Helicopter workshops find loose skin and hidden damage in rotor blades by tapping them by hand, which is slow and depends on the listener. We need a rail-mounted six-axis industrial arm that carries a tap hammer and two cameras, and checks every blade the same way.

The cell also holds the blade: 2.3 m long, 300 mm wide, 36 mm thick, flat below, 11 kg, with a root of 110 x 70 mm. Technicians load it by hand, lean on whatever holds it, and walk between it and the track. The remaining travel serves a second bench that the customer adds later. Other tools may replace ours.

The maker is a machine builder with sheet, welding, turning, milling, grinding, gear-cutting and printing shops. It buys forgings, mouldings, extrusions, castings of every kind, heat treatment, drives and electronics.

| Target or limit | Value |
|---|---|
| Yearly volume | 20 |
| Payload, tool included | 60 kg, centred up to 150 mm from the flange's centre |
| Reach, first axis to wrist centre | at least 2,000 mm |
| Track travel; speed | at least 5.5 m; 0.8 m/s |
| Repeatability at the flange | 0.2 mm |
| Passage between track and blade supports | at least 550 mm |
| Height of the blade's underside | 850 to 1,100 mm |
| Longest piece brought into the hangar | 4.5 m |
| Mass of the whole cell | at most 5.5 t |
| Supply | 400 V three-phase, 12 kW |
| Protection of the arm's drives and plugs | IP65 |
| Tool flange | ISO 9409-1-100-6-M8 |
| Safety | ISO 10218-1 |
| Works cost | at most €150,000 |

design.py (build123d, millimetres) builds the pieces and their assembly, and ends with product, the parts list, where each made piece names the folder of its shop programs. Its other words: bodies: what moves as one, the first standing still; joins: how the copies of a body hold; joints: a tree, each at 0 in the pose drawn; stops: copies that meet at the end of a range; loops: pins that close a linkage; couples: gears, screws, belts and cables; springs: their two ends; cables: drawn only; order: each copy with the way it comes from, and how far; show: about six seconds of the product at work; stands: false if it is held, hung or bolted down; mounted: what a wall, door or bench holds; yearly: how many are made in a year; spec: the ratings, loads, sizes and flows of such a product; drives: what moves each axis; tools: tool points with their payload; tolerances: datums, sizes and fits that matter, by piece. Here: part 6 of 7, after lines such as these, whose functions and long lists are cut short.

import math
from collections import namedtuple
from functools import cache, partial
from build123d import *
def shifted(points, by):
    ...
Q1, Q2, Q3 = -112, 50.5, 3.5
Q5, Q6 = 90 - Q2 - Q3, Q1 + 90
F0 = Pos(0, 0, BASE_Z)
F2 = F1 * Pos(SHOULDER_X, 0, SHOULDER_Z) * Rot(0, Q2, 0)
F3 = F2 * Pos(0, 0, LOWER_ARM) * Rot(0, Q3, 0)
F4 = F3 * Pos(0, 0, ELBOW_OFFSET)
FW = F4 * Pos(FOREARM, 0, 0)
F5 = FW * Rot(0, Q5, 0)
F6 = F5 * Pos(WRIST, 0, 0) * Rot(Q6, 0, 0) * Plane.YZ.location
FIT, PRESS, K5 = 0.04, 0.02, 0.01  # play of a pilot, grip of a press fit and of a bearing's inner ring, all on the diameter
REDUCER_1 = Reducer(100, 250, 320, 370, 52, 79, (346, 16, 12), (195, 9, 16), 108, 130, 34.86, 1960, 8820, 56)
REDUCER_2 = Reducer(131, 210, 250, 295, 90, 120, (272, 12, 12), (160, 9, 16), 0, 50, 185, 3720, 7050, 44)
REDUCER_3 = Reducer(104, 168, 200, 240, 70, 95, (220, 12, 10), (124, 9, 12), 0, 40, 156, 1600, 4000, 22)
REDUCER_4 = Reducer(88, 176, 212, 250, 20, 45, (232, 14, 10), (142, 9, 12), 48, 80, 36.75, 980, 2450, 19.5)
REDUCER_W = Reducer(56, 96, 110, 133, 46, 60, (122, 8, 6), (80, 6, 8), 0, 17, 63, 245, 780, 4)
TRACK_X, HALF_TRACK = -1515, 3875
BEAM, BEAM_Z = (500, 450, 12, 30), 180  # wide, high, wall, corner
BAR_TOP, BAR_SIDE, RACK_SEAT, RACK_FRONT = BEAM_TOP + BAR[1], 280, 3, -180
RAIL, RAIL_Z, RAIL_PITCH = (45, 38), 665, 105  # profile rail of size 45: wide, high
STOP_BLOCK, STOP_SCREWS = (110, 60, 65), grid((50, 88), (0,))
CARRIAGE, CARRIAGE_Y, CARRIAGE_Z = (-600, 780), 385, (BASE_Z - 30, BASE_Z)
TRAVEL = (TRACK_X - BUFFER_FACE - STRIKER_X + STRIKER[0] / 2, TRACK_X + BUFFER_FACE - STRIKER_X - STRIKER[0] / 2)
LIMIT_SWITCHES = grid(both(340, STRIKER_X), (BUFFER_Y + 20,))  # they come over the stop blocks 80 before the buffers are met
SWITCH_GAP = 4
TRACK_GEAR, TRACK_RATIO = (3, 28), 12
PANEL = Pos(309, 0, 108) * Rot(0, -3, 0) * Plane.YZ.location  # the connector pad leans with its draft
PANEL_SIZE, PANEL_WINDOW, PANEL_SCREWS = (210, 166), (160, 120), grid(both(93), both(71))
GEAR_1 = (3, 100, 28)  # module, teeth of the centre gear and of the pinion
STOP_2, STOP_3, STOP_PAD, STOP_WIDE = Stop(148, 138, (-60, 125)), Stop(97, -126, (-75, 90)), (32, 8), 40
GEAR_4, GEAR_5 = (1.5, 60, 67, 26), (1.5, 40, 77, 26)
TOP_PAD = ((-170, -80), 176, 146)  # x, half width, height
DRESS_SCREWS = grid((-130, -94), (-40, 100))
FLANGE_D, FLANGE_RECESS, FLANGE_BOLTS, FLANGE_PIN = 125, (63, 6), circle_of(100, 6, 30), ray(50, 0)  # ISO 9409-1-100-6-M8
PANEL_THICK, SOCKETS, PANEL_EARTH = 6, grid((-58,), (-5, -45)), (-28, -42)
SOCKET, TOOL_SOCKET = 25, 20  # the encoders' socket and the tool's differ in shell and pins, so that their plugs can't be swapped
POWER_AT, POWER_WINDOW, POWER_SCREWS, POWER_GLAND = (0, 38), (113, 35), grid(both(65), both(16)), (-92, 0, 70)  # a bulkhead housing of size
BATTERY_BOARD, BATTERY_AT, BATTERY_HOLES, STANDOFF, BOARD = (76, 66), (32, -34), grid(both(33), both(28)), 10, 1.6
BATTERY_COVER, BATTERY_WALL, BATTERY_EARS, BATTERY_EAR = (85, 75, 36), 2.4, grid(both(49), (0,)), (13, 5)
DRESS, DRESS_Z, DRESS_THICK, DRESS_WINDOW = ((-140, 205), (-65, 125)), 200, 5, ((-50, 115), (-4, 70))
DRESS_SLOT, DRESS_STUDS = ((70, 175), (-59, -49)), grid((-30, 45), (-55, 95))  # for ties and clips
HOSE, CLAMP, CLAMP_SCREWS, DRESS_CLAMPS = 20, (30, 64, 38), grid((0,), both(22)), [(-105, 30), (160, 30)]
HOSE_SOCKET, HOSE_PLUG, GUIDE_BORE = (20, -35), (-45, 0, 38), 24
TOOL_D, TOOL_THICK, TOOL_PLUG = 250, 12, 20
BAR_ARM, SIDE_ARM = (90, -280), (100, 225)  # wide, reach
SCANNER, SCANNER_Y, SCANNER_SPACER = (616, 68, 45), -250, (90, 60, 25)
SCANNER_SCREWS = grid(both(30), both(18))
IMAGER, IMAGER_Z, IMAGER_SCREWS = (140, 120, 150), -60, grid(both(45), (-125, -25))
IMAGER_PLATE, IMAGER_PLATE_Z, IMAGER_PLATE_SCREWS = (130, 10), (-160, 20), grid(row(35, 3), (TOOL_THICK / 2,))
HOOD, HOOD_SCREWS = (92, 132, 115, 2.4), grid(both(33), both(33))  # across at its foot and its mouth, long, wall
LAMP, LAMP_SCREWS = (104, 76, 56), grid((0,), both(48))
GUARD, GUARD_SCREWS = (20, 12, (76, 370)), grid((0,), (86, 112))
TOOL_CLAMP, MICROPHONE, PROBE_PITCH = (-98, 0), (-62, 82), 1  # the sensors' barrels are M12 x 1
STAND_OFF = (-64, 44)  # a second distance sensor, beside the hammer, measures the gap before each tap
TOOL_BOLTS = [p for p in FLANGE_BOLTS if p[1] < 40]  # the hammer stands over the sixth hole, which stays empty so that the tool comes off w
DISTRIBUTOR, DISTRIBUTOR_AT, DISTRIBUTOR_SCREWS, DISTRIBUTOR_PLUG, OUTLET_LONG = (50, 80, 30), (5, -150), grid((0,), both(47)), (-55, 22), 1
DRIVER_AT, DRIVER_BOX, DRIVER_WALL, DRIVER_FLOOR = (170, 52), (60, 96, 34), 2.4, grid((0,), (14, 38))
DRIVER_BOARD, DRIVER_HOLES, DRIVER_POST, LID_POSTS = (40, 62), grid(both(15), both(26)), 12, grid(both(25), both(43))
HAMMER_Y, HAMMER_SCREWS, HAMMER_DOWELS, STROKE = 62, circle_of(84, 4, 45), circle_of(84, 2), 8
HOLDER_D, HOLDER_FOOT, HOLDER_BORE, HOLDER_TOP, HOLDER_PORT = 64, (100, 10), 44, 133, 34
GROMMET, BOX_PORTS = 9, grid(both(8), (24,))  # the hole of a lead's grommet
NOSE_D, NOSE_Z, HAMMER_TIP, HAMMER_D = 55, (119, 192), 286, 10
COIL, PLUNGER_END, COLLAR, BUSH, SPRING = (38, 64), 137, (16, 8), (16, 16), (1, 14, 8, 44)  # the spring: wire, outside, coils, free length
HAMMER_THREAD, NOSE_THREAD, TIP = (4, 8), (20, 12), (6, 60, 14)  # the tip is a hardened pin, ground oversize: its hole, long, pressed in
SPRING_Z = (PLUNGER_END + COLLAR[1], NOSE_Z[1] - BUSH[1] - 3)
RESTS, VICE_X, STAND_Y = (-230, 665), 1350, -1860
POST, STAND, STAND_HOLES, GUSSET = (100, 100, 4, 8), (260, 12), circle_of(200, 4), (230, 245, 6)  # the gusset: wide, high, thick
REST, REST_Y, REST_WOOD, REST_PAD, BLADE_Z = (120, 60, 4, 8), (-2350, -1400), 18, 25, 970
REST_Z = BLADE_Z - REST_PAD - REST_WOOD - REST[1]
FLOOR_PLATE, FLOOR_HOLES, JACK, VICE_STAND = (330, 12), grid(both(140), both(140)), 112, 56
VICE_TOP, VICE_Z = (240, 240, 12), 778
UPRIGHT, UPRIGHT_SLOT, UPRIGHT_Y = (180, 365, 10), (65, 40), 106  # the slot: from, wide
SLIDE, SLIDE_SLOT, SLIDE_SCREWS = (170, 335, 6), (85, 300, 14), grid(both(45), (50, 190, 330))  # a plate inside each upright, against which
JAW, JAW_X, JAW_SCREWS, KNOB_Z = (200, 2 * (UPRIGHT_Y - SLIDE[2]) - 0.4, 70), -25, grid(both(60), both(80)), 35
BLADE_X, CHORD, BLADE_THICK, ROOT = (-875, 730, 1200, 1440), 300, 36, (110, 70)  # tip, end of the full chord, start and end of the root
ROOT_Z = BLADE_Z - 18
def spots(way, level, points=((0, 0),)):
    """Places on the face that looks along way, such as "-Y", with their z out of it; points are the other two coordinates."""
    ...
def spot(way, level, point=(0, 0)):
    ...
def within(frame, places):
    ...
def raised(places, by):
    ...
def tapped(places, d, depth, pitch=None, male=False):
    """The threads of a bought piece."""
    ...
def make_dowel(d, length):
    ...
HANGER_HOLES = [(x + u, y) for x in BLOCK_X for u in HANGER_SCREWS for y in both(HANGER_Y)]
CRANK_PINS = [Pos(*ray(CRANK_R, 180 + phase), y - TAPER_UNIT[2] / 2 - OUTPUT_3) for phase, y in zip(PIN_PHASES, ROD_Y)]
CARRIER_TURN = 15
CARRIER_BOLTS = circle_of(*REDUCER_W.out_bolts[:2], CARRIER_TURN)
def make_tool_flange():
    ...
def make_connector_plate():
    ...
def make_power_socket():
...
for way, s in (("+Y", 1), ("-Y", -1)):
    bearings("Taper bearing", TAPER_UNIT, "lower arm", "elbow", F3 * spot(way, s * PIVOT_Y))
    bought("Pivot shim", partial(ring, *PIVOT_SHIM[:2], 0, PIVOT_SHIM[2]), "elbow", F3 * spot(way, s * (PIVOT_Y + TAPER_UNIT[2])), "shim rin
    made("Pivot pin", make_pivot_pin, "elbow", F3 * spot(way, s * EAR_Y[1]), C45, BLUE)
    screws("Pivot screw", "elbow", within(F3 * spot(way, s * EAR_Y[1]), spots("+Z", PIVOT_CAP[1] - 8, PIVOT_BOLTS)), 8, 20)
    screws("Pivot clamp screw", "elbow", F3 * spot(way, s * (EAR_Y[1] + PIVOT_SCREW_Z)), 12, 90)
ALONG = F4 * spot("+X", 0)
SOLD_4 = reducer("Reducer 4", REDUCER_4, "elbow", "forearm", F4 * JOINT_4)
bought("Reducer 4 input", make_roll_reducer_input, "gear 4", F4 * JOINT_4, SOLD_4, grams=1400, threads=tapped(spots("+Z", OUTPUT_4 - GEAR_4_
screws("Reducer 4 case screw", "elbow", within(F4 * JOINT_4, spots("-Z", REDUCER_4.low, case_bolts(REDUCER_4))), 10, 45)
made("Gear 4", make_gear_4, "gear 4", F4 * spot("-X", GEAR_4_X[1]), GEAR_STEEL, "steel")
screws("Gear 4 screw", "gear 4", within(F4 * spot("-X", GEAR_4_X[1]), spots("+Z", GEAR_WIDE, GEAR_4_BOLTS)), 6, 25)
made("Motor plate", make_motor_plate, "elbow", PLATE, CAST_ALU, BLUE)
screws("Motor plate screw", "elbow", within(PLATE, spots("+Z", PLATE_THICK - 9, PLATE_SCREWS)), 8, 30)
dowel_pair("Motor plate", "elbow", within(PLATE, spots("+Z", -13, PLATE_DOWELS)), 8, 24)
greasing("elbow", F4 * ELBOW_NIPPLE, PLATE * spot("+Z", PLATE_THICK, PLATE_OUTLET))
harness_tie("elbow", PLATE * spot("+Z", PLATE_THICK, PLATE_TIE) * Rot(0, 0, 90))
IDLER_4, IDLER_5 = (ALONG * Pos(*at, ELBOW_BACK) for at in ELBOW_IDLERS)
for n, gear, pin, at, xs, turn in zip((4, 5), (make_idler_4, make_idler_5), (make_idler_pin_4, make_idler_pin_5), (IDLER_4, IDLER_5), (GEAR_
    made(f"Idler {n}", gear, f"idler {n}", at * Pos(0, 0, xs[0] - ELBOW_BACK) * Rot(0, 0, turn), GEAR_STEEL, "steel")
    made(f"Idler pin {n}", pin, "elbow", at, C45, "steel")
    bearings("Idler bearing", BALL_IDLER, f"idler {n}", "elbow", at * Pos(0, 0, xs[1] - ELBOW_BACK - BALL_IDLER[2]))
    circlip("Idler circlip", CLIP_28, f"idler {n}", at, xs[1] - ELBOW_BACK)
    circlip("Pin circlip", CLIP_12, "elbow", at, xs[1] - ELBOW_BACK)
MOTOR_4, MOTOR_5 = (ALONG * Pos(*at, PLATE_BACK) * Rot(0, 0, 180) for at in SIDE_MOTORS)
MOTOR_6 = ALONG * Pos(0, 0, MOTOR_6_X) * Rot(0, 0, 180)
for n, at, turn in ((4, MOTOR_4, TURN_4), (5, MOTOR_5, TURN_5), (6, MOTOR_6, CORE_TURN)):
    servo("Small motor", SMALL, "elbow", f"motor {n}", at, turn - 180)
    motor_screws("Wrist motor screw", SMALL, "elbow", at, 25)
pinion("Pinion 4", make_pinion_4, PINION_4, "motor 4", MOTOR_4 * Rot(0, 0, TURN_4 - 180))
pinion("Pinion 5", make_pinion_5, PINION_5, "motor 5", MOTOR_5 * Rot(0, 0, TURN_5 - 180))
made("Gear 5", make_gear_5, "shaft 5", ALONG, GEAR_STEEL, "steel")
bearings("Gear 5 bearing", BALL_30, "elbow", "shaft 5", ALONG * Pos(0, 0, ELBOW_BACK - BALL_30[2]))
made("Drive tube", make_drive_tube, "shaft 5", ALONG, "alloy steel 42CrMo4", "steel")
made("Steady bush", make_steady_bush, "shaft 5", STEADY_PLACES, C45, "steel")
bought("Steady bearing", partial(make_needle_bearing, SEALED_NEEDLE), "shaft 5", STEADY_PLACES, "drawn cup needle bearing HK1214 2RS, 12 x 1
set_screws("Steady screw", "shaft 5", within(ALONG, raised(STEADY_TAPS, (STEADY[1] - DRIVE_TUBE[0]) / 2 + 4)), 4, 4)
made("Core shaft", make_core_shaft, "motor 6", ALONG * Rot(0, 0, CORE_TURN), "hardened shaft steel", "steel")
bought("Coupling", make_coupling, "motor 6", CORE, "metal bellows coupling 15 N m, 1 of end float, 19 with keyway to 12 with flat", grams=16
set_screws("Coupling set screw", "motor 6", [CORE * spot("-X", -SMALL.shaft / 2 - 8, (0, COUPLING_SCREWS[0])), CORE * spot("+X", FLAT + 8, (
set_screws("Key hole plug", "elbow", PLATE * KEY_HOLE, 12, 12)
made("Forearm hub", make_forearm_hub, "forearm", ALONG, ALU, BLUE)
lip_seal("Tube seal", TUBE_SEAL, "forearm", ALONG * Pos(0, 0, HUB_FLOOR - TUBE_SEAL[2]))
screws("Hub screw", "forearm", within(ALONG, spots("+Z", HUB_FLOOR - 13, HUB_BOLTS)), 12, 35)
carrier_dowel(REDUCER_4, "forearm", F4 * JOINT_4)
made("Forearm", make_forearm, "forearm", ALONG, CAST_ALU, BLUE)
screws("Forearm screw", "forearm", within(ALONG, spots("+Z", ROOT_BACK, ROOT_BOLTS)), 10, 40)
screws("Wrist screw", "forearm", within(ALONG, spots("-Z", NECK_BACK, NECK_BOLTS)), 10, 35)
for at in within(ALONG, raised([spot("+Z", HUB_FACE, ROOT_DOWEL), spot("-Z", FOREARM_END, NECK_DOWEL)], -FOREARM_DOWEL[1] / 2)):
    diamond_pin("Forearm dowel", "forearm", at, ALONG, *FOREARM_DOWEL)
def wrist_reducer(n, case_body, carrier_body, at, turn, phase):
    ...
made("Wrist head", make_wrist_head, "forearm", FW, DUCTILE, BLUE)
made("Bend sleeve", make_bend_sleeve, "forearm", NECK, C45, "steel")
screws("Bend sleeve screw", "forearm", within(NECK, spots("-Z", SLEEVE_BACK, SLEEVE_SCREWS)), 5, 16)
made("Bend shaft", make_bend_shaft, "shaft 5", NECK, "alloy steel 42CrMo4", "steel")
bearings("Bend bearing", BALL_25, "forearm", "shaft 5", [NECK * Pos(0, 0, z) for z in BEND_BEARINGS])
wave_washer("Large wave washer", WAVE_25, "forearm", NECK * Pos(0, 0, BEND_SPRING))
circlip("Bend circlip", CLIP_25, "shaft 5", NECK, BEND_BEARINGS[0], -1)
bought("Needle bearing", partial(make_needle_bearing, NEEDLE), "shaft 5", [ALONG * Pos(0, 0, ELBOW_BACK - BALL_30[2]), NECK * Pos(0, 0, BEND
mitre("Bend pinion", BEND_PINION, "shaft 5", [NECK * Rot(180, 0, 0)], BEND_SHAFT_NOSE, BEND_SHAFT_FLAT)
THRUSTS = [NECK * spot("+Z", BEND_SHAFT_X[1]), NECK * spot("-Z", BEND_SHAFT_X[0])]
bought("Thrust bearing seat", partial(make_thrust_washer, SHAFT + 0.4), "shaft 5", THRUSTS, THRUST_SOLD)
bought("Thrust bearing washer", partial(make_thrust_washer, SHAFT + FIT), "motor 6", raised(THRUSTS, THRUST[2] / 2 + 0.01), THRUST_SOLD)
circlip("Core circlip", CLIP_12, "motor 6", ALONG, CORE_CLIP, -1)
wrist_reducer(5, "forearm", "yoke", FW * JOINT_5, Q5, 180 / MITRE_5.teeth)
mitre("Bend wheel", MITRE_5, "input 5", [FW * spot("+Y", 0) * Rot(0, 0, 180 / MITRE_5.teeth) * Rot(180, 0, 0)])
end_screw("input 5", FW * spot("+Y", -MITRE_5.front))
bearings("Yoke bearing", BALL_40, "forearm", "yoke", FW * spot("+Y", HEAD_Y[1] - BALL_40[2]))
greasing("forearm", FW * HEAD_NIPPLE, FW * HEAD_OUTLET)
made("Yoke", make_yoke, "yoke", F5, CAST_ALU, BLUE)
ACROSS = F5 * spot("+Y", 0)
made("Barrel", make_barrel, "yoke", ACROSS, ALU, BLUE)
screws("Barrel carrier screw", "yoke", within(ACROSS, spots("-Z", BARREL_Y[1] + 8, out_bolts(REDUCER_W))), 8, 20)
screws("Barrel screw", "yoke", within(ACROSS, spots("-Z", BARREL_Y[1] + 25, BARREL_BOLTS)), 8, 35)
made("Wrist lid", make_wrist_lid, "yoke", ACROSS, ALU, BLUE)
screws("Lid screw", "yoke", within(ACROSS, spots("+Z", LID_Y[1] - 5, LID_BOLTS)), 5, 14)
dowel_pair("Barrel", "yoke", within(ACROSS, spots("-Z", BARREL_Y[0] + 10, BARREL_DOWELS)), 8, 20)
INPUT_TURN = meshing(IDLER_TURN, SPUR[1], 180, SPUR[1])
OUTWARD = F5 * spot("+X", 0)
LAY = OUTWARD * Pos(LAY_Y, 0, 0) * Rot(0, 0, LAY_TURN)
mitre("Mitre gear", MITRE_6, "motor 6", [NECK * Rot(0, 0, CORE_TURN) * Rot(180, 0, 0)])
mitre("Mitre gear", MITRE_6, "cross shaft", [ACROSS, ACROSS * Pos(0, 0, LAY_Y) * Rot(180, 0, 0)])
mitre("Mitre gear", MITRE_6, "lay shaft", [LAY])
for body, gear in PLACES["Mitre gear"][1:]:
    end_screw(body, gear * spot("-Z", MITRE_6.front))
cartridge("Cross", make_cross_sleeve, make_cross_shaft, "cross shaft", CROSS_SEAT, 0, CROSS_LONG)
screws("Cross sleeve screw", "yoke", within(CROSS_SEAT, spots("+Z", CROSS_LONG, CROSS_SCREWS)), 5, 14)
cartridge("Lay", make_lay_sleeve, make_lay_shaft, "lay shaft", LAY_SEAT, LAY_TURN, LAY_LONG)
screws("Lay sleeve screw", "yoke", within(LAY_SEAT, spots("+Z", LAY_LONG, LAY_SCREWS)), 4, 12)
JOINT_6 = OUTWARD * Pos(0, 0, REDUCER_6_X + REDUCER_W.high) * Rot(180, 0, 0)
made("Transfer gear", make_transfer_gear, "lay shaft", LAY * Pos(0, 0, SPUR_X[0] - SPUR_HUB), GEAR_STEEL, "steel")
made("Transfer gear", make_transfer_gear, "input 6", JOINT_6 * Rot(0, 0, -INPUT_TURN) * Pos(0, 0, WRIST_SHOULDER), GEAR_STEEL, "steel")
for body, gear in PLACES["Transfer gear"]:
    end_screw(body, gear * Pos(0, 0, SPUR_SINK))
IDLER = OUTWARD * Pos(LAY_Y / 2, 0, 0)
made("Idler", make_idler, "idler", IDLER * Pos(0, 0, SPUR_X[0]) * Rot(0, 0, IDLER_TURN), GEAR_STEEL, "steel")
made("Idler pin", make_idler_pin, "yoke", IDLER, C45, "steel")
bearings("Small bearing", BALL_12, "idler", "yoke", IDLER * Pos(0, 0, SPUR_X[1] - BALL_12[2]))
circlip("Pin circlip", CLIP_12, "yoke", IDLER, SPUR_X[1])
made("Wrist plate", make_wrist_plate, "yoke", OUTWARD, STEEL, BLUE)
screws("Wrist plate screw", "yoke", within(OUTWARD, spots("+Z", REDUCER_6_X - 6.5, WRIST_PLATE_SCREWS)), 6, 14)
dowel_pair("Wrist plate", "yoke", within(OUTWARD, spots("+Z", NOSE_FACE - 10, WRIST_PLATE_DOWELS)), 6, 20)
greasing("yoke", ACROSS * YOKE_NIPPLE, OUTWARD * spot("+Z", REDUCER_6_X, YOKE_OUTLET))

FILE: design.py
wrist_reducer(6, "yoke", "flange", JOINT_6, -Q6 - CARRIER_TURN, -INPUT_TURN)
made("Tool flange", make_tool_flange, "flange", F6, C45, "blackened steel")
screws("Flange screw", "flange", within(F6, spots("+Z", -8.5, CARRIER_BOLTS)), 8, 20)

# Connector plate
FACE = F0 * PANEL
made("Connector plate", make_connector_plate, "carriage", FACE, SHEET_ALU, BLACK)
screws("Connector plate screw", "carriage", within(FACE, spots("+Z", PANEL_THICK, PANEL_SCREWS)), 6, 16)
POWER_SEAT = FACE * Pos(*POWER_AT, PANEL_THICK)
for name, make in (("Power socket", make_power_socket), ("Power plug", make_power_plug)):
    bought(name, make, "carriage", POWER_SEAT, f"{MODULAR}, bulkhead housing with keyed hood", "aluminium", "#8d9092 paint", grams=380)
screws("Power socket screw", "carriage", within(POWER_SEAT, spots("+Z", 4, POWER_SCREWS)), 4, 10, "zinc steel")
for name, d, at, pins in zip(("Signal socket", "Tool socket"), (SOCKET, TOOL_SOCKET), within(FACE, spots("+Z", PANEL_THICK, SOCKETS)), (26, 17)):
    bought(name, partial(make_socket, d), "carriage", at, f"round bulkhead socket M{d} with keyed plug, {pins} pins, 60 V 7 A", "brass", "nickel", grams=8 * d, threads=tapped([Pos()], d, 12, 1.5, True))
PANEL_LUG = FACE * spot("-Z", 0, PANEL_EARTH) * Rot(0, 0, 180)
earth("Arm earth", "carriage", [PANEL_LUG], 6, 8)
BATTERY = FACE * Pos(*BATTERY_AT, PANEL_THICK)
bought("Standoff", make_standoff, "carriage", within(BATTERY, spots("+Z", 0, BATTERY_HOLES)), "brass board pillar M3 x 10 with stud", "brass", "brass", grams=2.2,
       threads=tapped([Pos()], 3, 6, male=True) + tapped([Pos(0, 0, STANDOFF)], 3, 6))
made("Battery board", make_battery_board, "carriage", BATTERY * Pos(0, 0, STANDOFF), "FR4", "green")
screws("Board screw", "carriage", within(BATTERY, spots("+Z", STANDOFF + BOARD, BATTERY_HOLES)), 3, 6)
made("Battery cover", make_battery_cover, "carriage", BATTERY, "PETG", "black plastic")
screws("Battery cover screw", "carriage", within(BATTERY, spots("+Z", BATTERY_EAR[1], BATTERY_EARS)), 4, 10, "zinc steel")


def hose_clamp(name, body, at, bore, grip, length, sold_as):
    bought(name, partial(make_hose_clamp, bore), body, at, f"{sold_as} for a hose of {HOSE}, with two M6 inserts", "PA6", "black plastic", grams=55, threads=tapped(spots("-Z", 0, CLAMP_SCREWS), 6, 12))
    screws(f"{body.capitalize()} clamp screw", body, within(at, spots("-Z", -grip, CLAMP_SCREWS)), 6, length, "zinc steel")


def probe(name, body, at, out, back, sold_as, finish="nickel"):
    bought(name, partial(make_probe, out, back), body, at, sold_as, "brass", finish, grams=(out + back) // 2, threads=tapped([Pos()], 12, back, PROBE_PITCH, True))


probe("Limit switch", "carriage", spots("-Z", CARRIAGE_Z[0], LIMIT_SWITCHES), CARRIAGE_Z[0] - BAR_TOP - STOP_BLOCK[2] - SWITCH_GAP, 32, "inductive limit switch M12, 24 V, 8 mm")

# Hose plate
made("Dress plate", make_dress_plate, "elbow", F4 * Pos(0, 0, DRESS_Z), SHEET_ALU, BLACK)
bought("Dress spacer", make_dress_spacer, "elbow", within(F4, spots("+Z", TOP_PAD[2], DRESS_SCREWS)), "spacer sleeve 8.4 x 20 x 54", "aluminium", "black anodised")
screws("Clip screw", "elbow", within(F4, spots("+Z", DRESS_Z + DRESS_THICK, DRESS_STUDS)), 6, 8, "zinc steel")
screws("Dress screw", "elbow", within(F4, spots("+Z", DRESS_Z + DRESS_THICK, DRESS_SCREWS)), 8, 70, "zinc steel")
for at in DRESS_CLAMPS:
    hose_clamp("Hose guide", "elbow", F4 * spot("-Z", DRESS_Z, at), GUIDE_BORE, DRESS_THICK, 16, "sliding guide block")
HOSE_SEAT = F4 * Pos(*HOSE_SOCKET, DRESS_Z + DRESS_THICK)
bought("Hose socket", make_hose_socket, "elbow", HOSE_SEAT, f"round bulkhead socket M{SOCKET} with keyed angled plug and hose gland, 17 pins, 60 V 7 A", "brass", "black plastic", grams=220,
       threads=tapped([Pos()], SOCKET, 10, 1.5, True))

# Tool
made("Tool plate", make_tool_plate, "flange", F6, ALU, ANODISED)
made("Centring plug", make_centring_plug, "flange", F6, "stainless steel 303", "steel")
dowels("Tool dowel", "flange", F6 * spot("+Z", -7, FLANGE_PIN), 8, 16)
screws("Tool screw", "flange", within(F6, spots("+Z", TOOL_THICK - 8, TOOL_BOLTS)), 8, 12, "zinc steel")
SCANNER_SEAT = F6 * Pos(0, SCANNER_Y, TOOL_THICK)
made("Scanner spacer", make_scanner_spacer, "flange", SCANNER_SEAT, ALU, ANODISED)
bought("Scanner", make_scanner, "flange", SCANNER_SEAT * Pos(0, 0, SCANNER_SPACER[2]), "structured-light 3D camera, 616 long, 24 V 33 W", "carbon fibre", "#1c1c1c plastic", grams=1100,
       threads=tapped(spots("-Z", 0, SCANNER_SCREWS), 6, 10))
screws("Scanner screw", "flange", within(SCANNER_SEAT, spots("-Z", -TOOL_THICK, SCANNER_SCREWS)), 6, 45, "zinc steel")
SIDE = F6 * spot("+X", SIDE_ARM[1])
LENS = SIDE * Pos(0, 0, IMAGER_PLATE[1])
made("Imager plate", make_imager_plate, "flange", SIDE, ALU, "aluminium")
screws("Imager plate screw", "flange", within(SIDE, spots("+Z", IMAGER_PLATE[1] - 6.2, IMAGER_PLATE_SCREWS)), 6, 16)
bought("Imager", make_imager, "flange", LENS, "multispectral camera with lens, 24 V 15 W", "aluminium", "#1c1c1c paint", grams=2400,
       threads=tapped(spots("-Z", 0, IMAGER_SCREWS), 6, 10) + tapped(spots("+Z", IMAGER[0], shifted(HOOD_SCREWS, (0, IMAGER_Z))), 4, 8) + tapped(within(LAMP_SEAT, spots("+Z", 0, LAMP_SCREWS)), 5, 8))
screws("Imager screw", "flange", within(SIDE, spots("-Z", 0, IMAGER_SCREWS)), 6, 18, "zinc steel")
made("Hood", make_hood, "flange", LENS * Pos(0, IMAGER_Z, IMAGER[0]), "PETG", "black plastic")
screws("Hood screw", "flange", within(LENS * Pos(0, IMAGER_Z, IMAGER[0]), spots("+Z", 4, HOOD_SCREWS)), 4, 10)
bought("Lamp", make_lamp, "flange", LENS * LAMP_SEAT, "LED inspection light, 24 V 20 W", "aluminium", "#101010 paint", grams=520)
screws("Lamp screw", "flange", within(LENS * LAMP_SEAT, spots("+Z", 4, LAMP_SCREWS)), 5, 10, "zinc steel")
made("Guard arm", make_guard_arm, "flange", F6, ALU, ANODISED)
screws("Guard screw", "flange", within(F6, spots("-Z", -GUARD[1], GUARD_SCREWS)), 5, 20)

GUARD_SENSOR, GAP_SENSOR, EAR = F6 * Pos(0, GUARD[2][1] - 14, 0), F6 * Pos(*STAND_OFF, TOOL_THICK), F6 * Pos(*MICROPHONE, TOOL_THICK)
probe("Guard sensor", "flange", [GUARD_SENSOR, GAP_SENSOR], 24, 14, "ultrasonic distance sensor M12, 24 V, 400 mm")
probe("Microphone", "flange", EAR, 120, 14, "measuring microphone in a barrel of M12, with isolated capsule and preamplifier")
TOOL_HOSE = F6 * spot("-Z", 0, TOOL_CLAMP) * Rot(0, 0, 90)
hose_clamp("Hose clamp", "flange", TOOL_HOSE, HOSE, TOOL_THICK, 22, "block clamp")
TOOL_BOX = F6 * spot("-Z", 0, DISTRIBUTOR_AT)
bought("Distributor", make_distributor, "flange", TOOL_BOX, "distributor box for sensors, 60 V 7 A, IP67, with a keyed plug of 17 pins and 7 sockets", "plastic", "black plastic", grams=190)
screws("Distributor screw", "flange", within(TOOL_BOX, spots("+Z", 4, DISTRIBUTOR_SCREWS)), 4, 12, "zinc steel")
DRIVER = F6 * spot("-Z", 0, DRIVER_AT)
made("Driver box", make_driver_box, "flange", DRIVER, "PETG", "#2a5cae plastic")
screws("Driver box screw", "flange", within(DRIVER, spots("+Z", 3, DRIVER_FLOOR)), 4, 12)
made("Driver board", make_driver_board, "flange", DRIVER * Pos(0, 0, DRIVER_POST), "FR4", "green")
made("Driver lid", make_driver_lid, "flange", DRIVER * Pos(0, 0, DRIVER_BOX[2]), "PETG", "#2a5cae plastic")
for name, z, points in (("Driver board screw", DRIVER_POST + BOARD, DRIVER_HOLES), ("Driver lid screw", DRIVER_BOX[2] + DRIVER_WALL, LID_POSTS)):
    enter(name, make_tapping_screw, "flange", within(DRIVER, spots("+Z", z, points)), {"bought": "TAPPING 2.9x9.5"})

HAMMER = F6 * Pos(0, HAMMER_Y, TOOL_THICK)
SOLENOID = f"tubular push solenoid 38 x 64, 24 V 30 W, 25 N, stroke {STROKE}"
made("Hammer holder", make_hammer_holder, "flange", HAMMER, ALU, ANODISED)
screws("Holder screw", "flange", within(HAMMER, spots("+Z", HOLDER_FOOT[1], HAMMER_SCREWS)), 5, 20, "zinc steel")
dowel_pair("Holder", "flange", within(HAMMER, spots("+Z", -10, HAMMER_DOWELS)), 6, 20)
bought("Grommet", make_grommet, "flange", [*within(DRIVER, spots("-Y", -DRIVER_BOX[1] / 2, BOX_PORTS)), HAMMER * spot("+X", HOLDER_D / 2, (0, HOLDER_PORT))],
       f"rubber cord grip grommet for a cable of 5, hole {GROMMET}", "rubber", "black rubber")
made("Hammer nose", make_hammer_nose, "flange", HAMMER, ALU, "aluminium")
screws("Nose set screw", "flange", within(HAMMER, raised(HOLDER_SCREWS, 2 - FIT / 2)), 5, 12)
bought("Hammer bush", make_bush, "flange", HAMMER * Pos(0, 0, NOSE_Z[1] - BUSH[1]), "sintered bronze bush 10 x 16 x 16", "sintered bronze", "bronze")
bought("Solenoid", make_solenoid, "flange", HAMMER, SOLENOID, grams=380, threads=tapped([Pos(0, 0, NOSE_Z[0] + 10)], 20, 10, male=True))
bought("Plunger", make_plunger, "hammer", HAMMER, SOLENOID, grams=75, threads=tapped([Pos(0, 0, PLUNGER_END + 6)], 4, 6, male=True))
made("Hammer", make_hammer, "hammer", HAMMER, "stainless steel 303", "steel")
bought("Hammer tip", partial(make_dowel, TIP[0] + PRESS, TIP[1]), "hammer", HAMMER * Pos(0, 0, HAMMER_TIP - TIP[1]), f"hardened and ground gauge pin {TIP[0] + PRESS:g} x {TIP[1]}, DIN 2269")
made("Hammer spring", make_hammer_spring, "flange", HAMMER * Pos(0, 0, SPRING_Z[0]), "spring steel", "steel")

# Pedestals
STANDS = [*(Pos(x, STAND_Y, 0) for x in RESTS), Pos(VICE_X, STAND_Y, VICE_STAND)]
VICE = Pos(VICE_X, STAND_Y, 0)
made("Stand plate", make_stand_plate, "frame", STANDS, STEEL, WHITE)
made("Rest post", make_rest_post, "frame", raised(STANDS[:2], STAND[1]), STEEL, WHITE)
made("Vice post", make_vice_post, "frame", raised(STANDS[2:], STAND[1]), STEEL, WHITE)
made("Gusset", make_gusset, "frame", [at * Rot(0, 0, turn) * spot("-Y", -POST[1] / 2, (0, STAND[1])) for at in STANDS for turn in (0, 180)], STEEL, WHITE)
made("Rest arm", make_rest_arm, "frame", [Pos(x, 0, REST_Z + REST[1] / 2) for x in RESTS], STEEL, WHITE)
bought("Tube plug", make_tube_plug, "frame", [spot(way, y, (x, REST_Z + REST[1] / 2)) for x in RESTS for way, y in zip(("-Y", "+Y"), REST_Y)], "ribbed end plug for tube 120 x 60 x 4", "TPE", "#dcdcd8 plastic")
made("Rest board", make_rest_board, "frame", [Pos(x, sum(REST_Y) / 2, REST_Z + REST[1]) for x in RESTS], "plywood", "beech")
made("Rest pad", make_rest_pad, "frame", [Pos(x, sum(REST_Y) / 2, BLADE_Z - REST_PAD) for x in RESTS], "foam", "black foam")
made("Floor plate", make_floor_plate, "frame", VICE, STEEL, WHITE)
anchors("Stand", [at * hole for at in STANDS[:2] for hole in spots("+Z", 0, STAND_HOLES[1::2])] + within(VICE, spots("+Z", 0, FLOOR_HOLES)), STAND[1], 125)
enter("Jack stud", make_jack_stud, "frame", within(VICE, spots("+Z", JACK + 1, STAND_HOLES)), {"bought": f"ROD M16x{JACK}", "finish": "zinc steel"})
nuts("Lower jack nut", "frame", within(VICE, spots("-Z", VICE_STAND, STAND_HOLES)), 16)
nuts("Upper jack nut", "frame", within(VICE, spots("+Z", VICE_STAND + STAND[1], STAND_HOLES)), 16)
made("Vice plate", make_vice_plate, "frame", VICE * Pos(0, 0, VICE_Z), STEEL, WHITE)
UPRIGHTS = [VICE * Rot(0, 0, turn) * spot("-Y", -UPRIGHT_Y, (0, VICE_Z + VICE_TOP[2])) for turn in (0, 180)]
made("Upright", make_upright, "frame", UPRIGHTS, STEEL, WHITE)
made("Slide plate", make_slide_plate, "frame", raised(UPRIGHTS, -SLIDE[2]), STEEL, "blackened steel")
screws("Slide screw", "frame", [at * hole for at in UPRIGHTS for hole in spots("+Z", UPRIGHT[2], SLIDE_SCREWS)], 8, 16, "zinc steel")
made("Lower jaw", make_lower_jaw, "frame", VICE * Pos(0, 0, ROOT_Z - JAW[2]), ALU, ANODISED)
made("Upper jaw", make_upper_jaw, "frame", VICE * Pos(0, 0, ROOT_Z + ROOT[1]), ALU, ANODISED)
screws("Jaw screw", "frame", within(VICE, spots("+Z", ROOT_Z + ROOT[1] + JAW[2] - 20, shifted(JAW_SCREWS, (JAW_X, 0)))), 12, 140, "zinc steel")
bought("Star knob", make_star_knob, "frame", [at * Pos(0, ROOT_Z - JAW[2] + KNOB_Z - VICE_Z - VICE_TOP[2], 0) for at in UPRIGHTS], "star knob 63, M12x40 stud, DIN 6336, stainless",
       "stainless steel", "steel", grams=310, threads=tapped([Pos()], 12, 40, male=True))
bought("Blade", make_blade, "frame", Pos(0, STAND_Y, 0), "helicopter tail rotor blade under inspection", "carbon fibre", "#e6e4de paint", grams=11000, prop=True)

if __name__ == "__main__":
    assembly = Compound(children=[
        *copies("Beam"),  # Beam
        *copies("End plate"),  # End plate
        *copies("Splice plate"),  # Splice plate
        *copies("Splice screw"),  # Splice screw
        *copies("Splice nut"),  # Splice nut
        *copies("Splice dowel"),  # Splice dowel
        *copies("Track earth lug"),  # Track earth lug
        *copies("Track earth stud"),  # Track earth stud
        *copies("Rack bar"),  # Rack bar
        *copies("Rail bar"),  # Rail bar
        *copies("Outer rack bar"),  # Outer rack bar
        *copies("Outer rail bar"),  # Outer rail bar
        *copies("Rail"),  # Rail
        *copies("Rail screw"),  # Rail screw
        *copies("Rail block"),  # Rail block
        *copies("Rack"),  # Rack
        *copies("Rack screw"),  # Rack screw
        *copies("Stop block"),  # Stop block
        *copies("Stop screw"),  # Stop screw
        *copies("Buffer"),  # Buffer
        *copies("Sleeper"),  # Sleeper
        *copies("Saddle"),  # Saddle
        *copies("Foot plate"),  # Foot plate
        *copies("Levelling spindle"),  # Levelling spindle
        *copies("Lower nut"),  # Lower nut
        *copies("Upper nut"),  # Upper nut
        *copies("Track anchor"),  # Track anchor
        *copies("Track anchor nut"),  # Track anchor nut
        *copies("Tray arm"),  # Tray arm
        *copies("Tray leg"),  # Tray leg
        *copies("Leg cap"),  # Leg cap
        *copies("Tray"),  # Tray
        *copies("Chain guide"),  # Chain guide
        *copies("Tray joint"),  # Tray joint
        *copies("Tray screw"),  # Tray screw
        *copies("Glide bar"),  # Glide bar
        *copies("Glide screw"),  # Glide screw
        *copies("Slot bush"),  # Slot bush
        *copies("Energy chain"),  # Energy chain
        *copies("Lower run"),  # Lower run
        *copies("Chain anchor"),  # Chain anchor
        *copies("Chain anchor screw"),  # Chain anchor screw
        *copies("Chain anchor nut"),  # Chain anchor nut
        *copies("Tow chain screw"),  # Tow chain screw
        *copies("Inlet pad"),  # Inlet pad
        *copies("Inlet"),  # Inlet
        *copies("Encoder inlet"),  # Encoder inlet
        *copies("Inlet screw"),  # Inlet screw
        *copies("Floor duct"),  # Floor duct
        *copies("Air unit"),  # Air unit
        *copies("Carriage plate"),  # Carriage plate
        *copies("Hanger"),  # Hanger
        *copies("Block screw"),  # Block screw
        *copies("Striker"),  # Striker
        *copies("Carriage screw"),  # Carriage screw
        *copies("Base bolt"),  # Base bolt
        *copies("Base dowel"),  # Base dowel
        *copies("Base diamond pin"),  # Base diamond pin
        *copies("Gearbox case"),  # Gearbox case
        *copies("Gearbox output"),  # Gearbox output
        *copies("Gearbox input"),  # Gearbox input
        *copies("Gearbox screw"),  # Gearbox screw
        *copies("Mesh block"),  # Mesh block
        *copies("Mesh block screw"),  # Mesh block screw
        *copies("Mesh screw"),  # Mesh screw
        *copies("Large pinion"),  # Large pinion
        *copies("Pinion washer"),  # Pinion washer
        *copies("Pinion screw"),  # Pinion screw
        *copies("Pinion set screw"),  # Pinion set screw
        *copies("Medium motor housing"),  # Medium motor housing
        *copies("Medium motor stator"),  # Medium motor stator
        *copies("Medium motor brake"),  # Medium motor brake
        *copies("Medium motor encoder"),  # Medium motor encoder
        *copies("Medium motor rotor"),  # Medium motor rotor
        *copies("Track motor screw"),  # Track motor screw
        *copies("Junction box"),  # Junction box
        *copies("Junction screw"),  # Junction screw
        *copies("Tow arm"),  # Tow arm
        *copies("Tow screw"),  # Tow screw
        *copies("Base"),  # Base
        *copies("Cable tube"),  # Cable tube
        *copies("Tube liner"),  # Tube liner
        *copies("Trunk tie"),  # Trunk tie
        *copies("Blanking screw"),  # Blanking screw
        *copies("Base type plate"),  # Base type plate
        *copies("Type plate screw"),  # Type plate screw
        *copies("Carrier dowel"),  # Carrier dowel
        *copies("Reducer 1 case"),  # Reducer 1 case
        *copies("Reducer 1 carrier"),  # Reducer 1 carrier
        *copies("Reducer 1 centre gear"),  # Reducer 1 centre gear
        *copies("Reducer 1 carrier screw"),  # Reducer 1 carrier screw
        *copies("Reducer 1 case screw"),  # Reducer 1 case screw
        *copies("Turret"),  # Turret
        *copies("Lip seal"),  # Lip seal
        *copies("Large motor housing"),  # Large motor housing
        *copies("Large motor stator"),  # Large motor stator
        *copies("Large motor brake"),  # Large motor brake
        *copies("Large motor encoder"),  # Large motor encoder
        *copies("Large motor rotor"),  # Large motor rotor
        *copies("Reducer 1 pinion"),  # Reducer 1 pinion
        *copies("Motor 1 screw"),  # Motor 1 screw
        *copies("Grease plug"),  # Grease plug
        *copies("Grease nipple"),  # Grease nipple
        *copies("Cable bush"),  # Cable bush
        *copies("Stop pad"),  # Stop pad
        *copies("Turret type plate"),  # Turret type plate
        *copies("Reducer 2 case"),  # Reducer 2 case
        *copies("Reducer 2 carrier"),  # Reducer 2 carrier
        *copies("Reducer 2 input"),  # Reducer 2 input
        *copies("Reducer 2 carrier screw"),  # Reducer 2 carrier screw
        *copies("Motor flange 2"),  # Motor flange 2
        *copies("Flange 2 O-ring"),  # Flange 2 O-ring
        *copies("Reducer 2 case screw"),  # Reducer 2 case screw
        *copies("Motor 2 screw"),  # Motor 2 screw
        *copies("Reducer 3 case"),  # Reducer 3 case
        *copies("Reducer 3 carrier"),  # Reducer 3 carrier
        *copies("Reducer 3 input"),  # Reducer 3 input
        *copies("Reducer 3 carrier screw"),  # Reducer 3 carrier screw
        *copies("Motor flange 3"),  # Motor flange 3
        *copies("Flange 3 O-ring"),  # Flange 3 O-ring
        *copies("Reducer 3 case screw"),  # Reducer 3 case screw
        *copies("Motor 3 screw"),  # Motor 3 screw
        *copies("Lower arm"),  # Lower arm
        *copies("Back cover"),  # Back cover
        *copies("Cover sleeve"),  # Cover sleeve
        *copies("Arm plug"),  # Arm plug
        *copies("Cover screw"),  # Cover screw
        *copies("Harness tie"),  # Harness tie
        *copies("Side plate"),  # Side plate
        *copies("Side plate screw"),  # Side plate screw
        *copies("Side plate dowel"),  # Side plate dowel
        *copies("Side plate diamond pin"),  # Side plate diamond pin
        *copies("Crank"),  # Crank
        *copies("Crank bearing outer ring"),  # Crank bearing outer ring
        *copies("Crank bearing inner ring"),  # Crank bearing inner ring
        *copies("Rod"),  # Rod
        *copies("Eccentric bush"),  # Eccentric bush
        *copies("Rod clamp screw"),  # Rod clamp screw
        *copies("Taper bearing outer ring"),  # Taper bearing outer ring
        *copies("Taper bearing inner ring"),  # Taper bearing inner ring
        *copies("Crank pin"),  # Crank pin
        *copies("Link pin"),  # Link pin
        *copies("Crank pin 1 screw"),  # Crank pin 1 screw
        *copies("Crank pin 2 screw"),  # Crank pin 2 screw
        *copies("Link pin 1 screw"),  # Link pin 1 screw
        *copies("Link pin 2 screw"),  # Link pin 2 screw
        *copies("Pin nut"),  # Pin nut
        *copies("Lever"),  # Lever
        *copies("Lever screw"),  # Lever screw
        *copies("Lever dowel"),  # Lever dowel
        *copies("Lever diamond pin"),  # Lever diamond pin
        *copies("Elbow housing"),  # Elbow housing
        *copies("Pivot shim"),  # Pivot shim
        *copies("Pivot pin"),  # Pivot pin
        *copies("Pivot screw"),  # Pivot screw
        *copies("Pivot clamp screw"),  # Pivot clamp screw
        *copies("Reducer 4 case"),  # Reducer 4 case
        *copies("Reducer 4 carrier"),  # Reducer 4 carrier
        *copies("Reducer 4 input"),  # Reducer 4 input
        *copies("Reducer 4 case screw"),  # Reducer 4 case screw
        *copies("Gear 4"),  # Gear 4
        *copies("Gear 4 screw"),  # Gear 4 screw
        *copies("Motor plate"),  # Motor plate
        *copies("Motor plate screw"),  # Motor plate screw
        *copies("Motor plate dowel"),  # Motor plate dowel
        *copies("Motor plate diamond pin"),  # Motor plate diamond pin
        *copies("Idler 4"),  # Idler 4
        *copies("Idler pin 4"),  # Idler pin 4
        *copies("Idler bearing outer ring"),  # Idler bearing outer ring
        *copies("Idler bearing inner ring"),  # Idler bearing inner ring
        *copies("Idler circlip"),  # Idler circlip
        *copies("Pin circlip"),  # Pin circlip
        *copies("Idler 5"),  # Idler 5
        *copies("Idler pin 5"),  # Idler pin 5
        *copies("Small motor housing"),  # Small motor housing
        *copies("Small motor stator"),  # Small motor stator
        *copies("Small motor brake"),  # Small motor brake
        *copies("Small motor encoder"),  # Small motor encoder
        *copies("Small motor rotor"),  # Small motor rotor
        *copies("Wrist motor screw"),  # Wrist motor screw
        *copies("Pinion 4"),  # Pinion 4
        *copies("Pinion 5"),  # Pinion 5
        *copies("Gear 5"),  # Gear 5
        *copies("Gear 5 bearing outer ring"),  # Gear 5 bearing outer ring
        *copies("Gear 5 bearing inner ring"),  # Gear 5 bearing inner ring
        *copies("Drive tube"),  # Drive tube
        *copies("Steady bush"),  # Steady bush
        *copies("Steady bearing"),  # Steady bearing
        *copies("Steady screw"),  # Steady screw
        *copies("Core shaft"),  # Core shaft
        *copies("Coupling"),  # Coupling
        *copies("Coupling set screw"),  # Coupling set screw
        *copies("Key hole plug"),  # Key hole plug
        *copies("Forearm hub"),  # Forearm hub
        *copies("Tube seal"),  # Tube seal
        *copies("Hub screw"),  # Hub screw
        *copies("Forearm"),  # Forearm
        *copies("Forearm screw"),  # Forearm screw
        *copies("Wrist screw"),  # Wrist screw
        *copies("Forearm dowel"),  # Forearm dowel
        *copies("Wrist head"),  # Wrist head
        *copies("Bend sleeve"),  # Bend sleeve
        *copies("Bend sleeve screw"),  # Bend sleeve screw
        *copies("Bend shaft"),  # Bend shaft
        *copies("Bend bearing outer ring"),  # Bend bearing outer ring
        *copies("Bend bearing inner ring"),  # Bend bearing inner ring
        *copies("Large wave washer"),  # Large wave washer
        *copies("Bend circlip"),  # Bend circlip
        *copies("Needle bearing"),  # Needle bearing
        *copies("Bend pinion"),  # Bend pinion
        *copies("Bend pinion set screw"),  # Bend pinion set screw
        *copies("Pinion shim"),  # Pinion shim
        *copies("Thrust bearing seat"),  # Thrust bearing seat
        *copies("Thrust bearing washer"),  # Thrust bearing washer
        *copies("Core circlip"),  # Core circlip
        *copies("Wrist reducer case"),  # Wrist reducer case
        *copies("Wrist reducer carrier"),  # Wrist reducer carrier
        *copies("Wrist reducer input"),  # Wrist reducer input
        *copies("Reducer 5 case screw"),  # Reducer 5 case screw
        *copies("Bend wheel"),  # Bend wheel
        *copies("End washer"),  # End washer
        *copies("End screw"),  # End screw
        *copies("Gear shim"),  # Gear shim
        *copies("Yoke bearing outer ring"),  # Yoke bearing outer ring
        *copies("Yoke bearing inner ring"),  # Yoke bearing inner ring
        *copies("Yoke"),  # Yoke
        *copies("Barrel"),  # Barrel
        *copies("Barrel carrier screw"),  # Barrel carrier screw
        *copies("Barrel screw"),  # Barrel screw
        *copies("Wrist lid"),  # Wrist lid
        *copies("Lid screw"),  # Lid screw
        *copies("Barrel dowel"),  # Barrel dowel
        *copies("Barrel diamond pin"),  # Barrel diamond pin
        *copies("Mitre gear"),  # Mitre gear
        *copies("Mitre gear set screw"),  # Mitre gear set screw
        *copies("Cross sleeve"),  # Cross sleeve
        *copies("Cross sleeve screw"),  # Cross sleeve screw
        *copies("Cross shaft"),  # Cross shaft
        *copies("Small bearing outer ring"),  # Small bearing outer ring
        *copies("Small bearing inner ring"),  # Small bearing inner ring
        *copies("Small wave washer"),  # Small wave washer
        *copies("Lay sleeve"),  # Lay sleeve
        *copies("Lay sleeve screw"),  # Lay sleeve screw
        *copies("Lay shaft"),  # Lay shaft
        *copies("Transfer gear"),  # Transfer gear
        *copies("Idler"),  # Idler
        *copies("Idler pin"),  # Idler pin
        *copies("Wrist plate"),  # Wrist plate
        *copies("Wrist plate screw"),  # Wrist plate screw
        *copies("Wrist plate dowel"),  # Wrist plate dowel
        *copies("Wrist plate diamond pin"),  # Wrist plate diamond pin
        *copies("Reducer 6 case screw"),  # Reducer 6 case screw
        *copies("Tool flange"),  # Tool flange
        *copies("Flange screw"),  # Flange screw
        *copies("Connector plate"),  # Connector plate
        *copies("Connector plate screw"),  # Connector plate screw
        *copies("Power socket"),  # Power socket
        *copies("Power plug"),  # Power plug
        *copies("Power socket screw"),  # Power socket screw
        *copies("Signal socket"),  # Signal socket
        *copies("Tool socket"),  # Tool socket
        *copies("Arm earth lug"),  # Arm earth lug
        *copies("Arm earth stud"),  # Arm earth stud
        *copies("Standoff"),  # Standoff
        *copies("Battery board"),  # Battery board
        *copies("Board screw"),  # Board screw
        *copies("Battery cover"),  # Battery cover
        *copies("Battery cover screw"),  # Battery cover screw
        *copies("Limit switch"),  # Limit switch
        *copies("Dress plate"),  # Dress plate
        *copies("Dress spacer"),  # Dress spacer
        *copies("Clip screw"),  # Clip screw
        *copies("Dress screw"),  # Dress screw
        *copies("Hose guide"),  # Hose guide
        *copies("Elbow clamp screw"),  # Elbow clamp screw
        *copies("Hose socket"),  # Hose socket
        *copies("Tool plate"),  # Tool plate
        *copies("Centring plug"),  # Centring plug
        *copies("Tool dowel"),  # Tool dowel
        *copies("Tool screw"),  # Tool screw
        *copies("Scanner spacer"),  # Scanner spacer
        *copies("Scanner"),  # Scanner
        *copies("Scanner screw"),  # Scanner screw
        *copies("Imager plate"),  # Imager plate
        *copies("Imager plate screw"),  # Imager plate screw
        *copies("Imager"),  # Imager
        *copies("Imager screw"),  # Imager screw
        *copies("Hood"),  # Hood
        *copies("Hood screw"),  # Hood screw
        *copies("Lamp"),  # Lamp
        *copies("Lamp screw"),  # Lamp screw
        *copies("Guard arm"),  # Guard arm
        *copies("Guard screw"),  # Guard screw
        *copies("Guard sensor"),  # Guard sensor
        *copies("Microphone"),  # Microphone
        *copies("Hose clamp"),  # Hose clamp
        *copies("Flange clamp screw"),  # Flange clamp screw
        *copies("Distributor"),  # Distributor
        *copies("Distributor screw"),  # Distributor screw
        *copies("Driver box"),  # Driver box
        *copies("Driver box screw"),  # Driver box screw
        *copies("Driver board"),  # Driver board
        *copies("Driver lid"),  # Driver lid
        *copies("Driver board screw"),  # Driver board screw
        *copies("Driver lid screw"),  # Driver lid screw
        *copies("Hammer holder"),  # Hammer holder
        *copies("Holder screw"),  # Holder screw
        *copies("Holder dowel"),  # Holder dowel
        *copies("Holder diamond pin"),  # Holder diamond pin
        *copies("Grommet"),  # Grommet
        *copies("Hammer nose"),  # Hammer nose
        *copies("Nose set screw"),  # Nose set screw
        *copies("Hammer bush"),  # Hammer bush
        *copies("Solenoid"),  # Solenoid
        *copies("Plunger"),  # Plunger
        *copies("Hammer"),  # Hammer
        *copies("Hammer tip"),  # Hammer tip
        *copies("Hammer spring"),  # Hammer spring
        *copies("Stand plate"),  # Stand plate
        *copies("Rest post"),  # Rest post
        *copies("Vice post"),  # Vice post
        *copies("Gusset"),  # Gusset
        *copies("Rest arm"),  # Rest arm
        *copies("Tube plug"),  # Tube plug
        *copies("Rest board"),  # Rest board
        *copies("Rest pad"),  # Rest pad
        *copies("Floor plate"),  # Floor plate
        *copies("Stand anchor"),  # Stand anchor
        *copies("Stand anchor nut"),  # Stand anchor nut
        *copies("Jack stud"),  # Jack stud
        *copies("Lower jack nut"),  # Lower jack nut
        *copies("Upper jack nut"),  # Upper jack nut
        *copies("Vice plate"),  # Vice plate
        *copies("Upright"),  # Upright
        *copies("Slide plate"),  # Slide plate
        *copies("Slide screw"),  # Slide screw
        *copies("Lower jaw"),  # Lower jaw
        *copies("Upper jaw"),  # Upper jaw
        *copies("Jaw screw"),  # Jaw screw
        *copies("Star knob"),  # Star knob
        *copies("Blade"),  # Blade
    ])

X, Y, Z = Vector(1, 0, 0), Vector(0, 1, 0), Vector(0, 0, 1)


def point(frame, *at):
    return [round(v, 4) for v in (frame * Pos(*at)).position]


def way(frame, along):
    return [round(v, 7) + 0 for v in (frame * Pos(along)).position - frame.position]


def hinge(name, on, moves, frame, axis=Z, span=None, drawn=0):
    joint = {"name": name, "type": "hinge", "on": on, "moves": moves, "at": point(frame, 0, 0, 0), "axis": way(frame, axis)}
    return joint | ({"range": [span[0] - drawn, span[1] - drawn]} if span else {})


def idle(body, on, frame, axis=Z):
    """A shaft that turns all round; its joint has its body's name."""
    return hinge(body, on, body, frame, axis)


def couple(follows, drive, ratio, *between, **more):
    return {"follows": follows, "drive": drive, "ratio": ratio, "between": list(between), **more}


def drive(joint, motor, rated, peak, speed, **more):
    name, k = motor.split("-")
    return {"joint": joint, "by": [f"{name} stator-{k}", f"{name} rotor-{k}"], "rated": rated, "peak": peak, "speed": speed, "brake": True, **more}

def place(copy):
    name, k = copy.rsplit("-", 1)
    return PLACES[name][int(k) - 1][1]


def chosen(names):
    """Copies, or all copies of a piece where the number is left off."""
    return [copy for name in names for copy in (every(name) if name in PIECES else [name])]


def put(*names, along=Z, far=150):
    """Steps in which each copy comes along its own axis; those that come the same way share one."""
    steps = {}
    for copy in chosen(names):
        steps.setdefault(tuple(way(place(copy), along)), []).append(copy)
    return [{"put": some, "from": list(source), "travel": far} for source, some in steps.items()]


def sideways(name, frame, axis, lift):
    """Steps for fasteners round an axis that come in from the side, and then along their own."""
    steps = []
    for copy in every(name):
        at = (frame.inverse() * place(copy)).position
        steps.append({"put": [copy], "path": [way(place(copy), lift * Z), way(frame, 200 * (at - axis * at.dot(axis)).normalized())]})
    return steps


def together(names, frame, along, far):
    return [{"put": names, "from": way(frame, along), "travel": far}]


def group(name, first, *steps):
    return [{"group": name, "steps": [{"put": chosen(first if isinstance(first, list) else [first])}, *(step for some in steps for step in some)]}]


def bring(name, frame, along, far):
    return together([f"@{name}"], frame, along, far)


def motor(name, k):
    return [f"{name} {part}-{k}" for part in ("housing", "stator", "brake", "encoder", "rotor")]


def rings(name, k):
    return [f"{name} outer ring-{k}", f"{name} inner ring-{k}"]


def bearing(name, k, along=Z, far=60):
    return together(rings(name, k), place(f"{name} outer ring-{k}"), along, far)


def thrust(k, far=60):
    return together([f"Thrust bearing {part}-{k}" for part in ("seat", "washer")], THRUSTS[k - 1], Z, far)


def ends(*numbers):
    return put(*numbered("End washer", *numbers), far=30) + put(*numbered("End screw", *numbers), far=30)


def nearest(names, others, kind):
    """Joins each copy to the nearest of the others."""
    return [[copy, min(chosen(others), key=lambda other: (place(other).position - place(copy).position).length), kind] for copy in chosen(names)]


def on_beam(name):
    return [[copy, f"Beam-{1 + (place(copy).position.X > TRACK_X)}", "weld"] for copy in every(name)]


def numbered(name, *numbers):
    return [f"{name}-{k}" for k in numbers]


def at_splice(name):
    """Steps for the fasteners of the splice: those over the beam come from above, and those under it from behind."""
    rows = (([copy for copy in every(name) if (place(copy).position.Z > BEAM_Z) == over], source) for over, source in ((True, 200 * Z), (False, 900 * Y)))
    return [{"put": some, "path": [way(place(some[0]), 90 * Z), way(WORLD, source)]} for some, source in rows]


def track_half(n, trays):
    """One half of the track is welded, milled and painted, and is set down with its feet hanging on it."""
    def own(*names):
        return [copy for copy in every(*names) if (place(copy).position.X > TRACK_X) == (n == 2)]

    return group(f"half {n}", f"Beam-{n}", put(*own("End plate", "Splice plate")), put(*own(*BARS)), *(put(*own(name), along=-Z) for name in ("Saddle", "Sleeper", "Tray arm")),
                 put(*own("Tray leg")), put(*own("Leg cap")), *(bring(f"tray {k}", WORLD, Z, 150) for k in trays),
                 *(put(*own(name), along=-Z) for name in ("Lower nut", "Levelling spindle", "Foot plate")), put(*own("Upper nut")))


WORLD = Pos()
JOINTS = [
    {"name": "track", "type": "slide", "on": "frame", "moves": "carriage", "at": [0, 0, RAIL_Z], "axis": [1, 0, 0], "range": list(TRAVEL)},
    hinge("axis 1", "carriage", "turret", JOINT_1, Z, (-180, 180), Q1 + 90),
    hinge("axis 2", "turret", "lower arm", F2, Y, STOP_2.span, Q2),
    hinge("axis 3", "lower arm", "elbow", F3, Y, STOP_3.span, Q3),
    # The ranges of axes 4 and 6 are the arm's; while this tool's hose is on, the controller keeps each within half a turn
    hinge("axis 4", "elbow", "forearm", F4, X, (-2700, 2700)),
    hinge("axis 5", "forearm", "yoke", F5, Y, (-123, 123), Q5),
    hinge("axis 6", "yoke", "flange", F6, Z, (-2700, 2700), Q6),
    {"name": "tap", "type": "slide", "on": "flange", "moves": "hammer", "at": point(HAMMER, 0, 0, NOSE_Z[1]), "axis": way(HAMMER, Z), "range": [0, STROKE]},
    idle("track pinion", "carriage", GEARBOX), idle("track motor", "carriage", TRACK_MOTOR),
    idle("gear 1", "turret", JOINT_1), idle("motor 1", "turret", MOTOR_1, -Z),
    idle("motor 2", "turret", MOTOR_2, -Z), idle("motor 3", "turret", MOTOR_3), idle("crank", "turret", CRANK),
    idle("rod 1", "crank", CRANK * CRANK_PINS[0]), idle("rod 2", "crank", CRANK * CRANK_PINS[1]),
    idle("gear 4", "elbow", ALONG), idle("idler 4", "elbow", IDLER_4), idle("idler 5", "elbow", IDLER_5), idle("motor 4", "elbow", MOTOR_4), idle("motor 5", "elbow", MOTOR_5), idle("motor 6", "elbow", MOTOR_6),
    idle("shaft 5", "elbow", ALONG), idle("input 5", "forearm", FW, Y),
    idle("cross shaft", "yoke", ACROSS), idle("lay shaft", "yoke", LAY), idle("idler", "yoke", IDLER), idle("input 6", "yoke", OUTWARD),
]
COUPLES = [
    couple("track pinion", "track", -360 / (math.pi * TRACK_GEAR[0] * TRACK_GEAR[1]), "Large pinion-1", "Rack-1"),
    couple("track motor", "track pinion", TRACK_RATIO, "Gearbox input-1", "Gearbox output-1", unit=True),
    couple("gear 1", "axis 1", REDUCER_1.ratio, "Reducer 1 centre gear-1", "Reducer 1 carrier-1", unit=True),
    couple("motor 1", "gear 1", -GEAR_1[1] / GEAR_1[2], "Reducer 1 pinion-1", "Reducer 1 centre gear-1"),
    couple("motor 2", "axis 2", REDUCER_2.ratio, "Reducer 2 input-1", "Reducer 2 carrier-1", unit=True),
    couple("motor 3", "crank", REDUCER_3.ratio, "Reducer 3 input-1", "Reducer 3 carrier-1", unit=True),
    couple("gear 4", "axis 4", -REDUCER_4.ratio, "Reducer 4 input-1", "Reducer 4 carrier-1", unit=True),
    couple("idler 4", "gear 4", -GEAR_4[1] / GEAR_4[2], "Idler 4-1", "Gear 4-1"),
    couple("motor 4", "idler 4", -GEAR_4[2] / GEAR_4[3], "Pinion 4-1", "Idler 4-1"),
    couple("input 5", "axis 5", REDUCER_W.ratio, "Wrist reducer input-1", "Wrist reducer carrier-1", unit=True),
    couple("shaft 5", "input 5", -1, "Bend pinion-1", "Bend wheel-1"),
    couple("idler 5", "shaft 5", -GEAR_5[1] / GEAR_5[2], "Idler 5-1", "Gear 5-1"),
    couple("motor 5", "idler 5", -GEAR_5[2] / GEAR_5[3], "Pinion 5-1", "Idler 5-1"),
    couple("input 6", "axis 6", REDUCER_W.ratio, "Wrist reducer input-2", "Wrist reducer carrier-2", unit=True),
    couple("idler", "input 6", -1, "Idler-1", "Transfer gear-2"),
    couple("lay shaft", "idler", -1, "Transfer gear-1", "Idler-1"),
    couple("cross shaft", "lay shaft", 1, "Mitre gear-3", "Mitre gear-4"),
    couple("motor 6", "cross shaft", 1, "Mitre gear-1", "Mitre gear-2"),
]
# Ratings: the motor's rated torque through its gearing, less 15% of losses, and no more than the reducer bears; the peak is three times that at most.
# The rods take the forearm's moment to reducer 3, so that axis 2 holds about 2100 N m with the full payload
DRIVES = [
    drive("track", "Medium motor-1", 2300, 6900, 1000),
    drive("axis 1", "Large motor-1", 1900, 4900, 170),
    drive("axis 2", "Large motor-2", 3300, 8500, 150),
    drive("axis 3", "Medium motor-2", 1250, 3700, 165, **{"with": "axis 2"}),
    drive("axis 4", "Small motor-1", 250, 700, 265),
    drive("axis 5", "Small motor-2", 240, 600, 250, **{"with": "axis 4"}),
    drive("axis 6", "Small motor-3", 200, 550, 340, **{"with": "axis 5"}),
    {"joint": "tap", "by": ["Solenoid-1", "Plunger-1"], "rated": 25, "peak": 40, "speed": 400},
]

# The welds are MIG fillets, and spot welds under the chain's guides; none joins the track's halves. Retaining compound keeps the screwed crank pins from fretting in their seats; nothing in the wrist is bonded.
# Every screw and plug is set with thread locker, which also seals those that open into a gear room; the flat joints of the gear rooms are bedded in liquid gasket, which isn't drawn
JOINS = [
    *(join for name in ("End plate", "Splice plate", *BARS, "Saddle", "Tray arm") for join in on_beam(name)),
    *nearest(["Sleeper"], ["Saddle"], "weld"), *nearest(["Tray leg"], ["Tray arm"], "weld"), *nearest(["Tray leg"], ["Leg cap"], "weld"),
    *nearest(["Leg cap", "Inlet pad", "Chain guide"], ["Tray"], "weld"),
    *nearest(["Rest post", "Vice post", "Gusset"], ["Stand plate"], "weld"), *nearest(["Gusset"], ["Rest post", "Vice post"], "weld"),
    *nearest(["Rest arm"], ["Rest post"], "weld"), *nearest(["Vice post", "Upright"], ["Vice plate"], "weld"),
    *nearest(["Rest board"], ["Rest arm"], "glue"), *nearest(["Rest pad"], ["Rest board"], "glue"),
    *([copy, host, "glue"] for host, names in {"Crank-1": ["Crank pin"], "Base-1": ["Base type plate"], "Turret-1": ["Turret type plate"]}.items() for copy in chosen(names)),
    *([f"Rod-{k}", f"Eccentric bush-{k}", "clamp"] for k in (1, 2)),
    *nearest(["Tube plug"], ["Rest arm"], "press"), *nearest(["Air unit"], ["Tray leg"], "clamp"),
    *([copy, host, "press"] for host, names in {
        "Splice plate-2": ["Splice dowel"], "Tray-4": ["Slot bush"], "Carriage plate-1": ["Base dowel", "Base diamond pin"], "Gearbox output-1": ["Large pinion"],
        "Base-1": ["Cable tube", "Carrier dowel-1"], "Cable tube-1": ["Tube liner"], "Turret-1": ["Lip seal", "Cable bush"], "Lever-1": ["Lever dowel", "Link pin"],
        "Crank-1": ["Crank bearing inner ring", "Carrier dowel-3"], "Steady bush-1": ["Steady bearing-1"], "Steady bush-2": ["Steady bearing-2"],
        "Idler 4-1": ["Idler bearing outer ring-1"], "Idler 5-1": ["Idler bearing outer ring-2"], "Idler-1": ["Small bearing outer ring-5"],
        **{host: [f"Taper bearing outer ring-{k + 1}"] for k, host in enumerate(("Rod-1", "Eccentric bush-1", "Rod-2", "Eccentric bush-2"))},
        "Lower arm-1": [*numbered("Taper bearing outer ring", 5, 6), "Side plate dowel", "Side plate diamond pin", "Carrier dowel-2"],
        "Elbow housing-1": ["Motor plate dowel", "Motor plate diamond pin", "Lever diamond pin"],
        "Motor plate-1": ["Gear 5 bearing outer ring", "Idler pin 4", "Idler pin 5"], "Gear 5-1": ["Gear 5 bearing inner ring", "Needle bearing-1"],
        "Forearm hub-1": ["Tube seal", "Carrier dowel-4", "Forearm dowel-1"], "Wrist head-1": ["Yoke bearing outer ring", "Forearm dowel-2"],
        "Bend shaft-1": ["Bend bearing inner ring", "Needle bearing-2"], "Yoke-1": ["Idler pin", "Barrel dowel", "Barrel diamond pin", "Wrist plate dowel", "Wrist plate diamond pin"],
        "Cross shaft-1": numbered("Small bearing inner ring", 1, 2), "Lay shaft-1": numbered("Small bearing inner ring", 3, 4),
        "Tool plate-1": ["Centring plug", "Tool dowel", "Holder dowel", "Holder diamond pin"], "Hammer nose-1": ["Hammer bush"], "Hammer-1": ["Hammer tip"],
        "Driver box-1": numbered("Grommet", 1, 2), "Hammer holder-1": ["Grommet-3"],
    }.items() for copy in chosen(names)),
]

TRACK_ORDER = [
    *(step for k in range(1, len(TRAYS) + 1) for step in group(f"tray {k}", f"Tray-{k}", put(*numbered("Chain guide", 2 * k - 1, 2 * k)), *[put("Inlet pad")] * (k == 4))),
    *track_half(1, (1, 2, 3)), *track_half(2, (5, 6)), {"put": ["@half 1"]}, *bring("half 2", WORLD, X, 300),
    *at_splice("Splice dowel"), *at_splice("Splice screw"), *at_splice("Splice nut"), *put("Track earth lug", far=60), *put("Track earth stud", far=60), *put("Track anchor", far=60), *put("Track anchor nut", far=60),
    *bring("tray 4", WORLD, Z, 150), {"put": every("Tray joint"), "from": [0, 0, 1], "travel": 90}, *put("Tray screw", far=30), *put("Slot bush"), *put("Glide bar"), *put("Glide screw", far=40),
    *put("Rail", far=60), *put("Rail screw", far=60), *put("Rack"), *put("Rack screw"),
    *(step for k in (1, 2, 3, 4) for step in group(f"runner {k}", f"Rail block-{k}", put(f"Hanger-{k}", along=-Y), put(*every("Block screw")[4 * k - 4:4 * k])) + bring(f"runner {k}", WORLD, X, 3200)),
    *put("Stop block"), *put("Stop screw"), *put("Buffer", far=60), *put("Inlet", "Encoder inlet", far=60), *put("Inlet screw", far=60), *put("Floor duct", along=Y, far=1400), *put("Air unit", along=X, far=80),
    *group("table", "Carriage plate", put("Limit switch"), put("Striker", along=-Z), put(*every("Carriage screw")[len(HANGER_HOLES):])),
    *bring("table", WORLD, Z, 200), *put(*every("Carriage screw")[:len(HANGER_HOLES)]), *put("Base dowel", "Base diamond pin"),
    *group("track drive", every("Gearbox case", "Gearbox output", "Gearbox input"), put("Large pinion"), put("Pinion washer"), put("Pinion screw"),
           together(motor("Medium motor", 1), TRACK_MOTOR, -Z, 100), put("Track motor screw", far=50)),
    *bring("track drive", WORLD, Z, 250), *put("Gearbox screw"), *put("Mesh block"), *put("Mesh block screw"), *put("Mesh screw", far=40),
    *together(every("Lower run", "Chain anchor"), WORLD, Z, 150), *put("Chain anchor screw"), *put("Chain anchor nut", far=30), *put("Energy chain", far=600), *put("Tow arm"), *put("Tow screw"), *put("Tow chain screw"),
    *put("Junction box"), *put("Junction screw"),
]
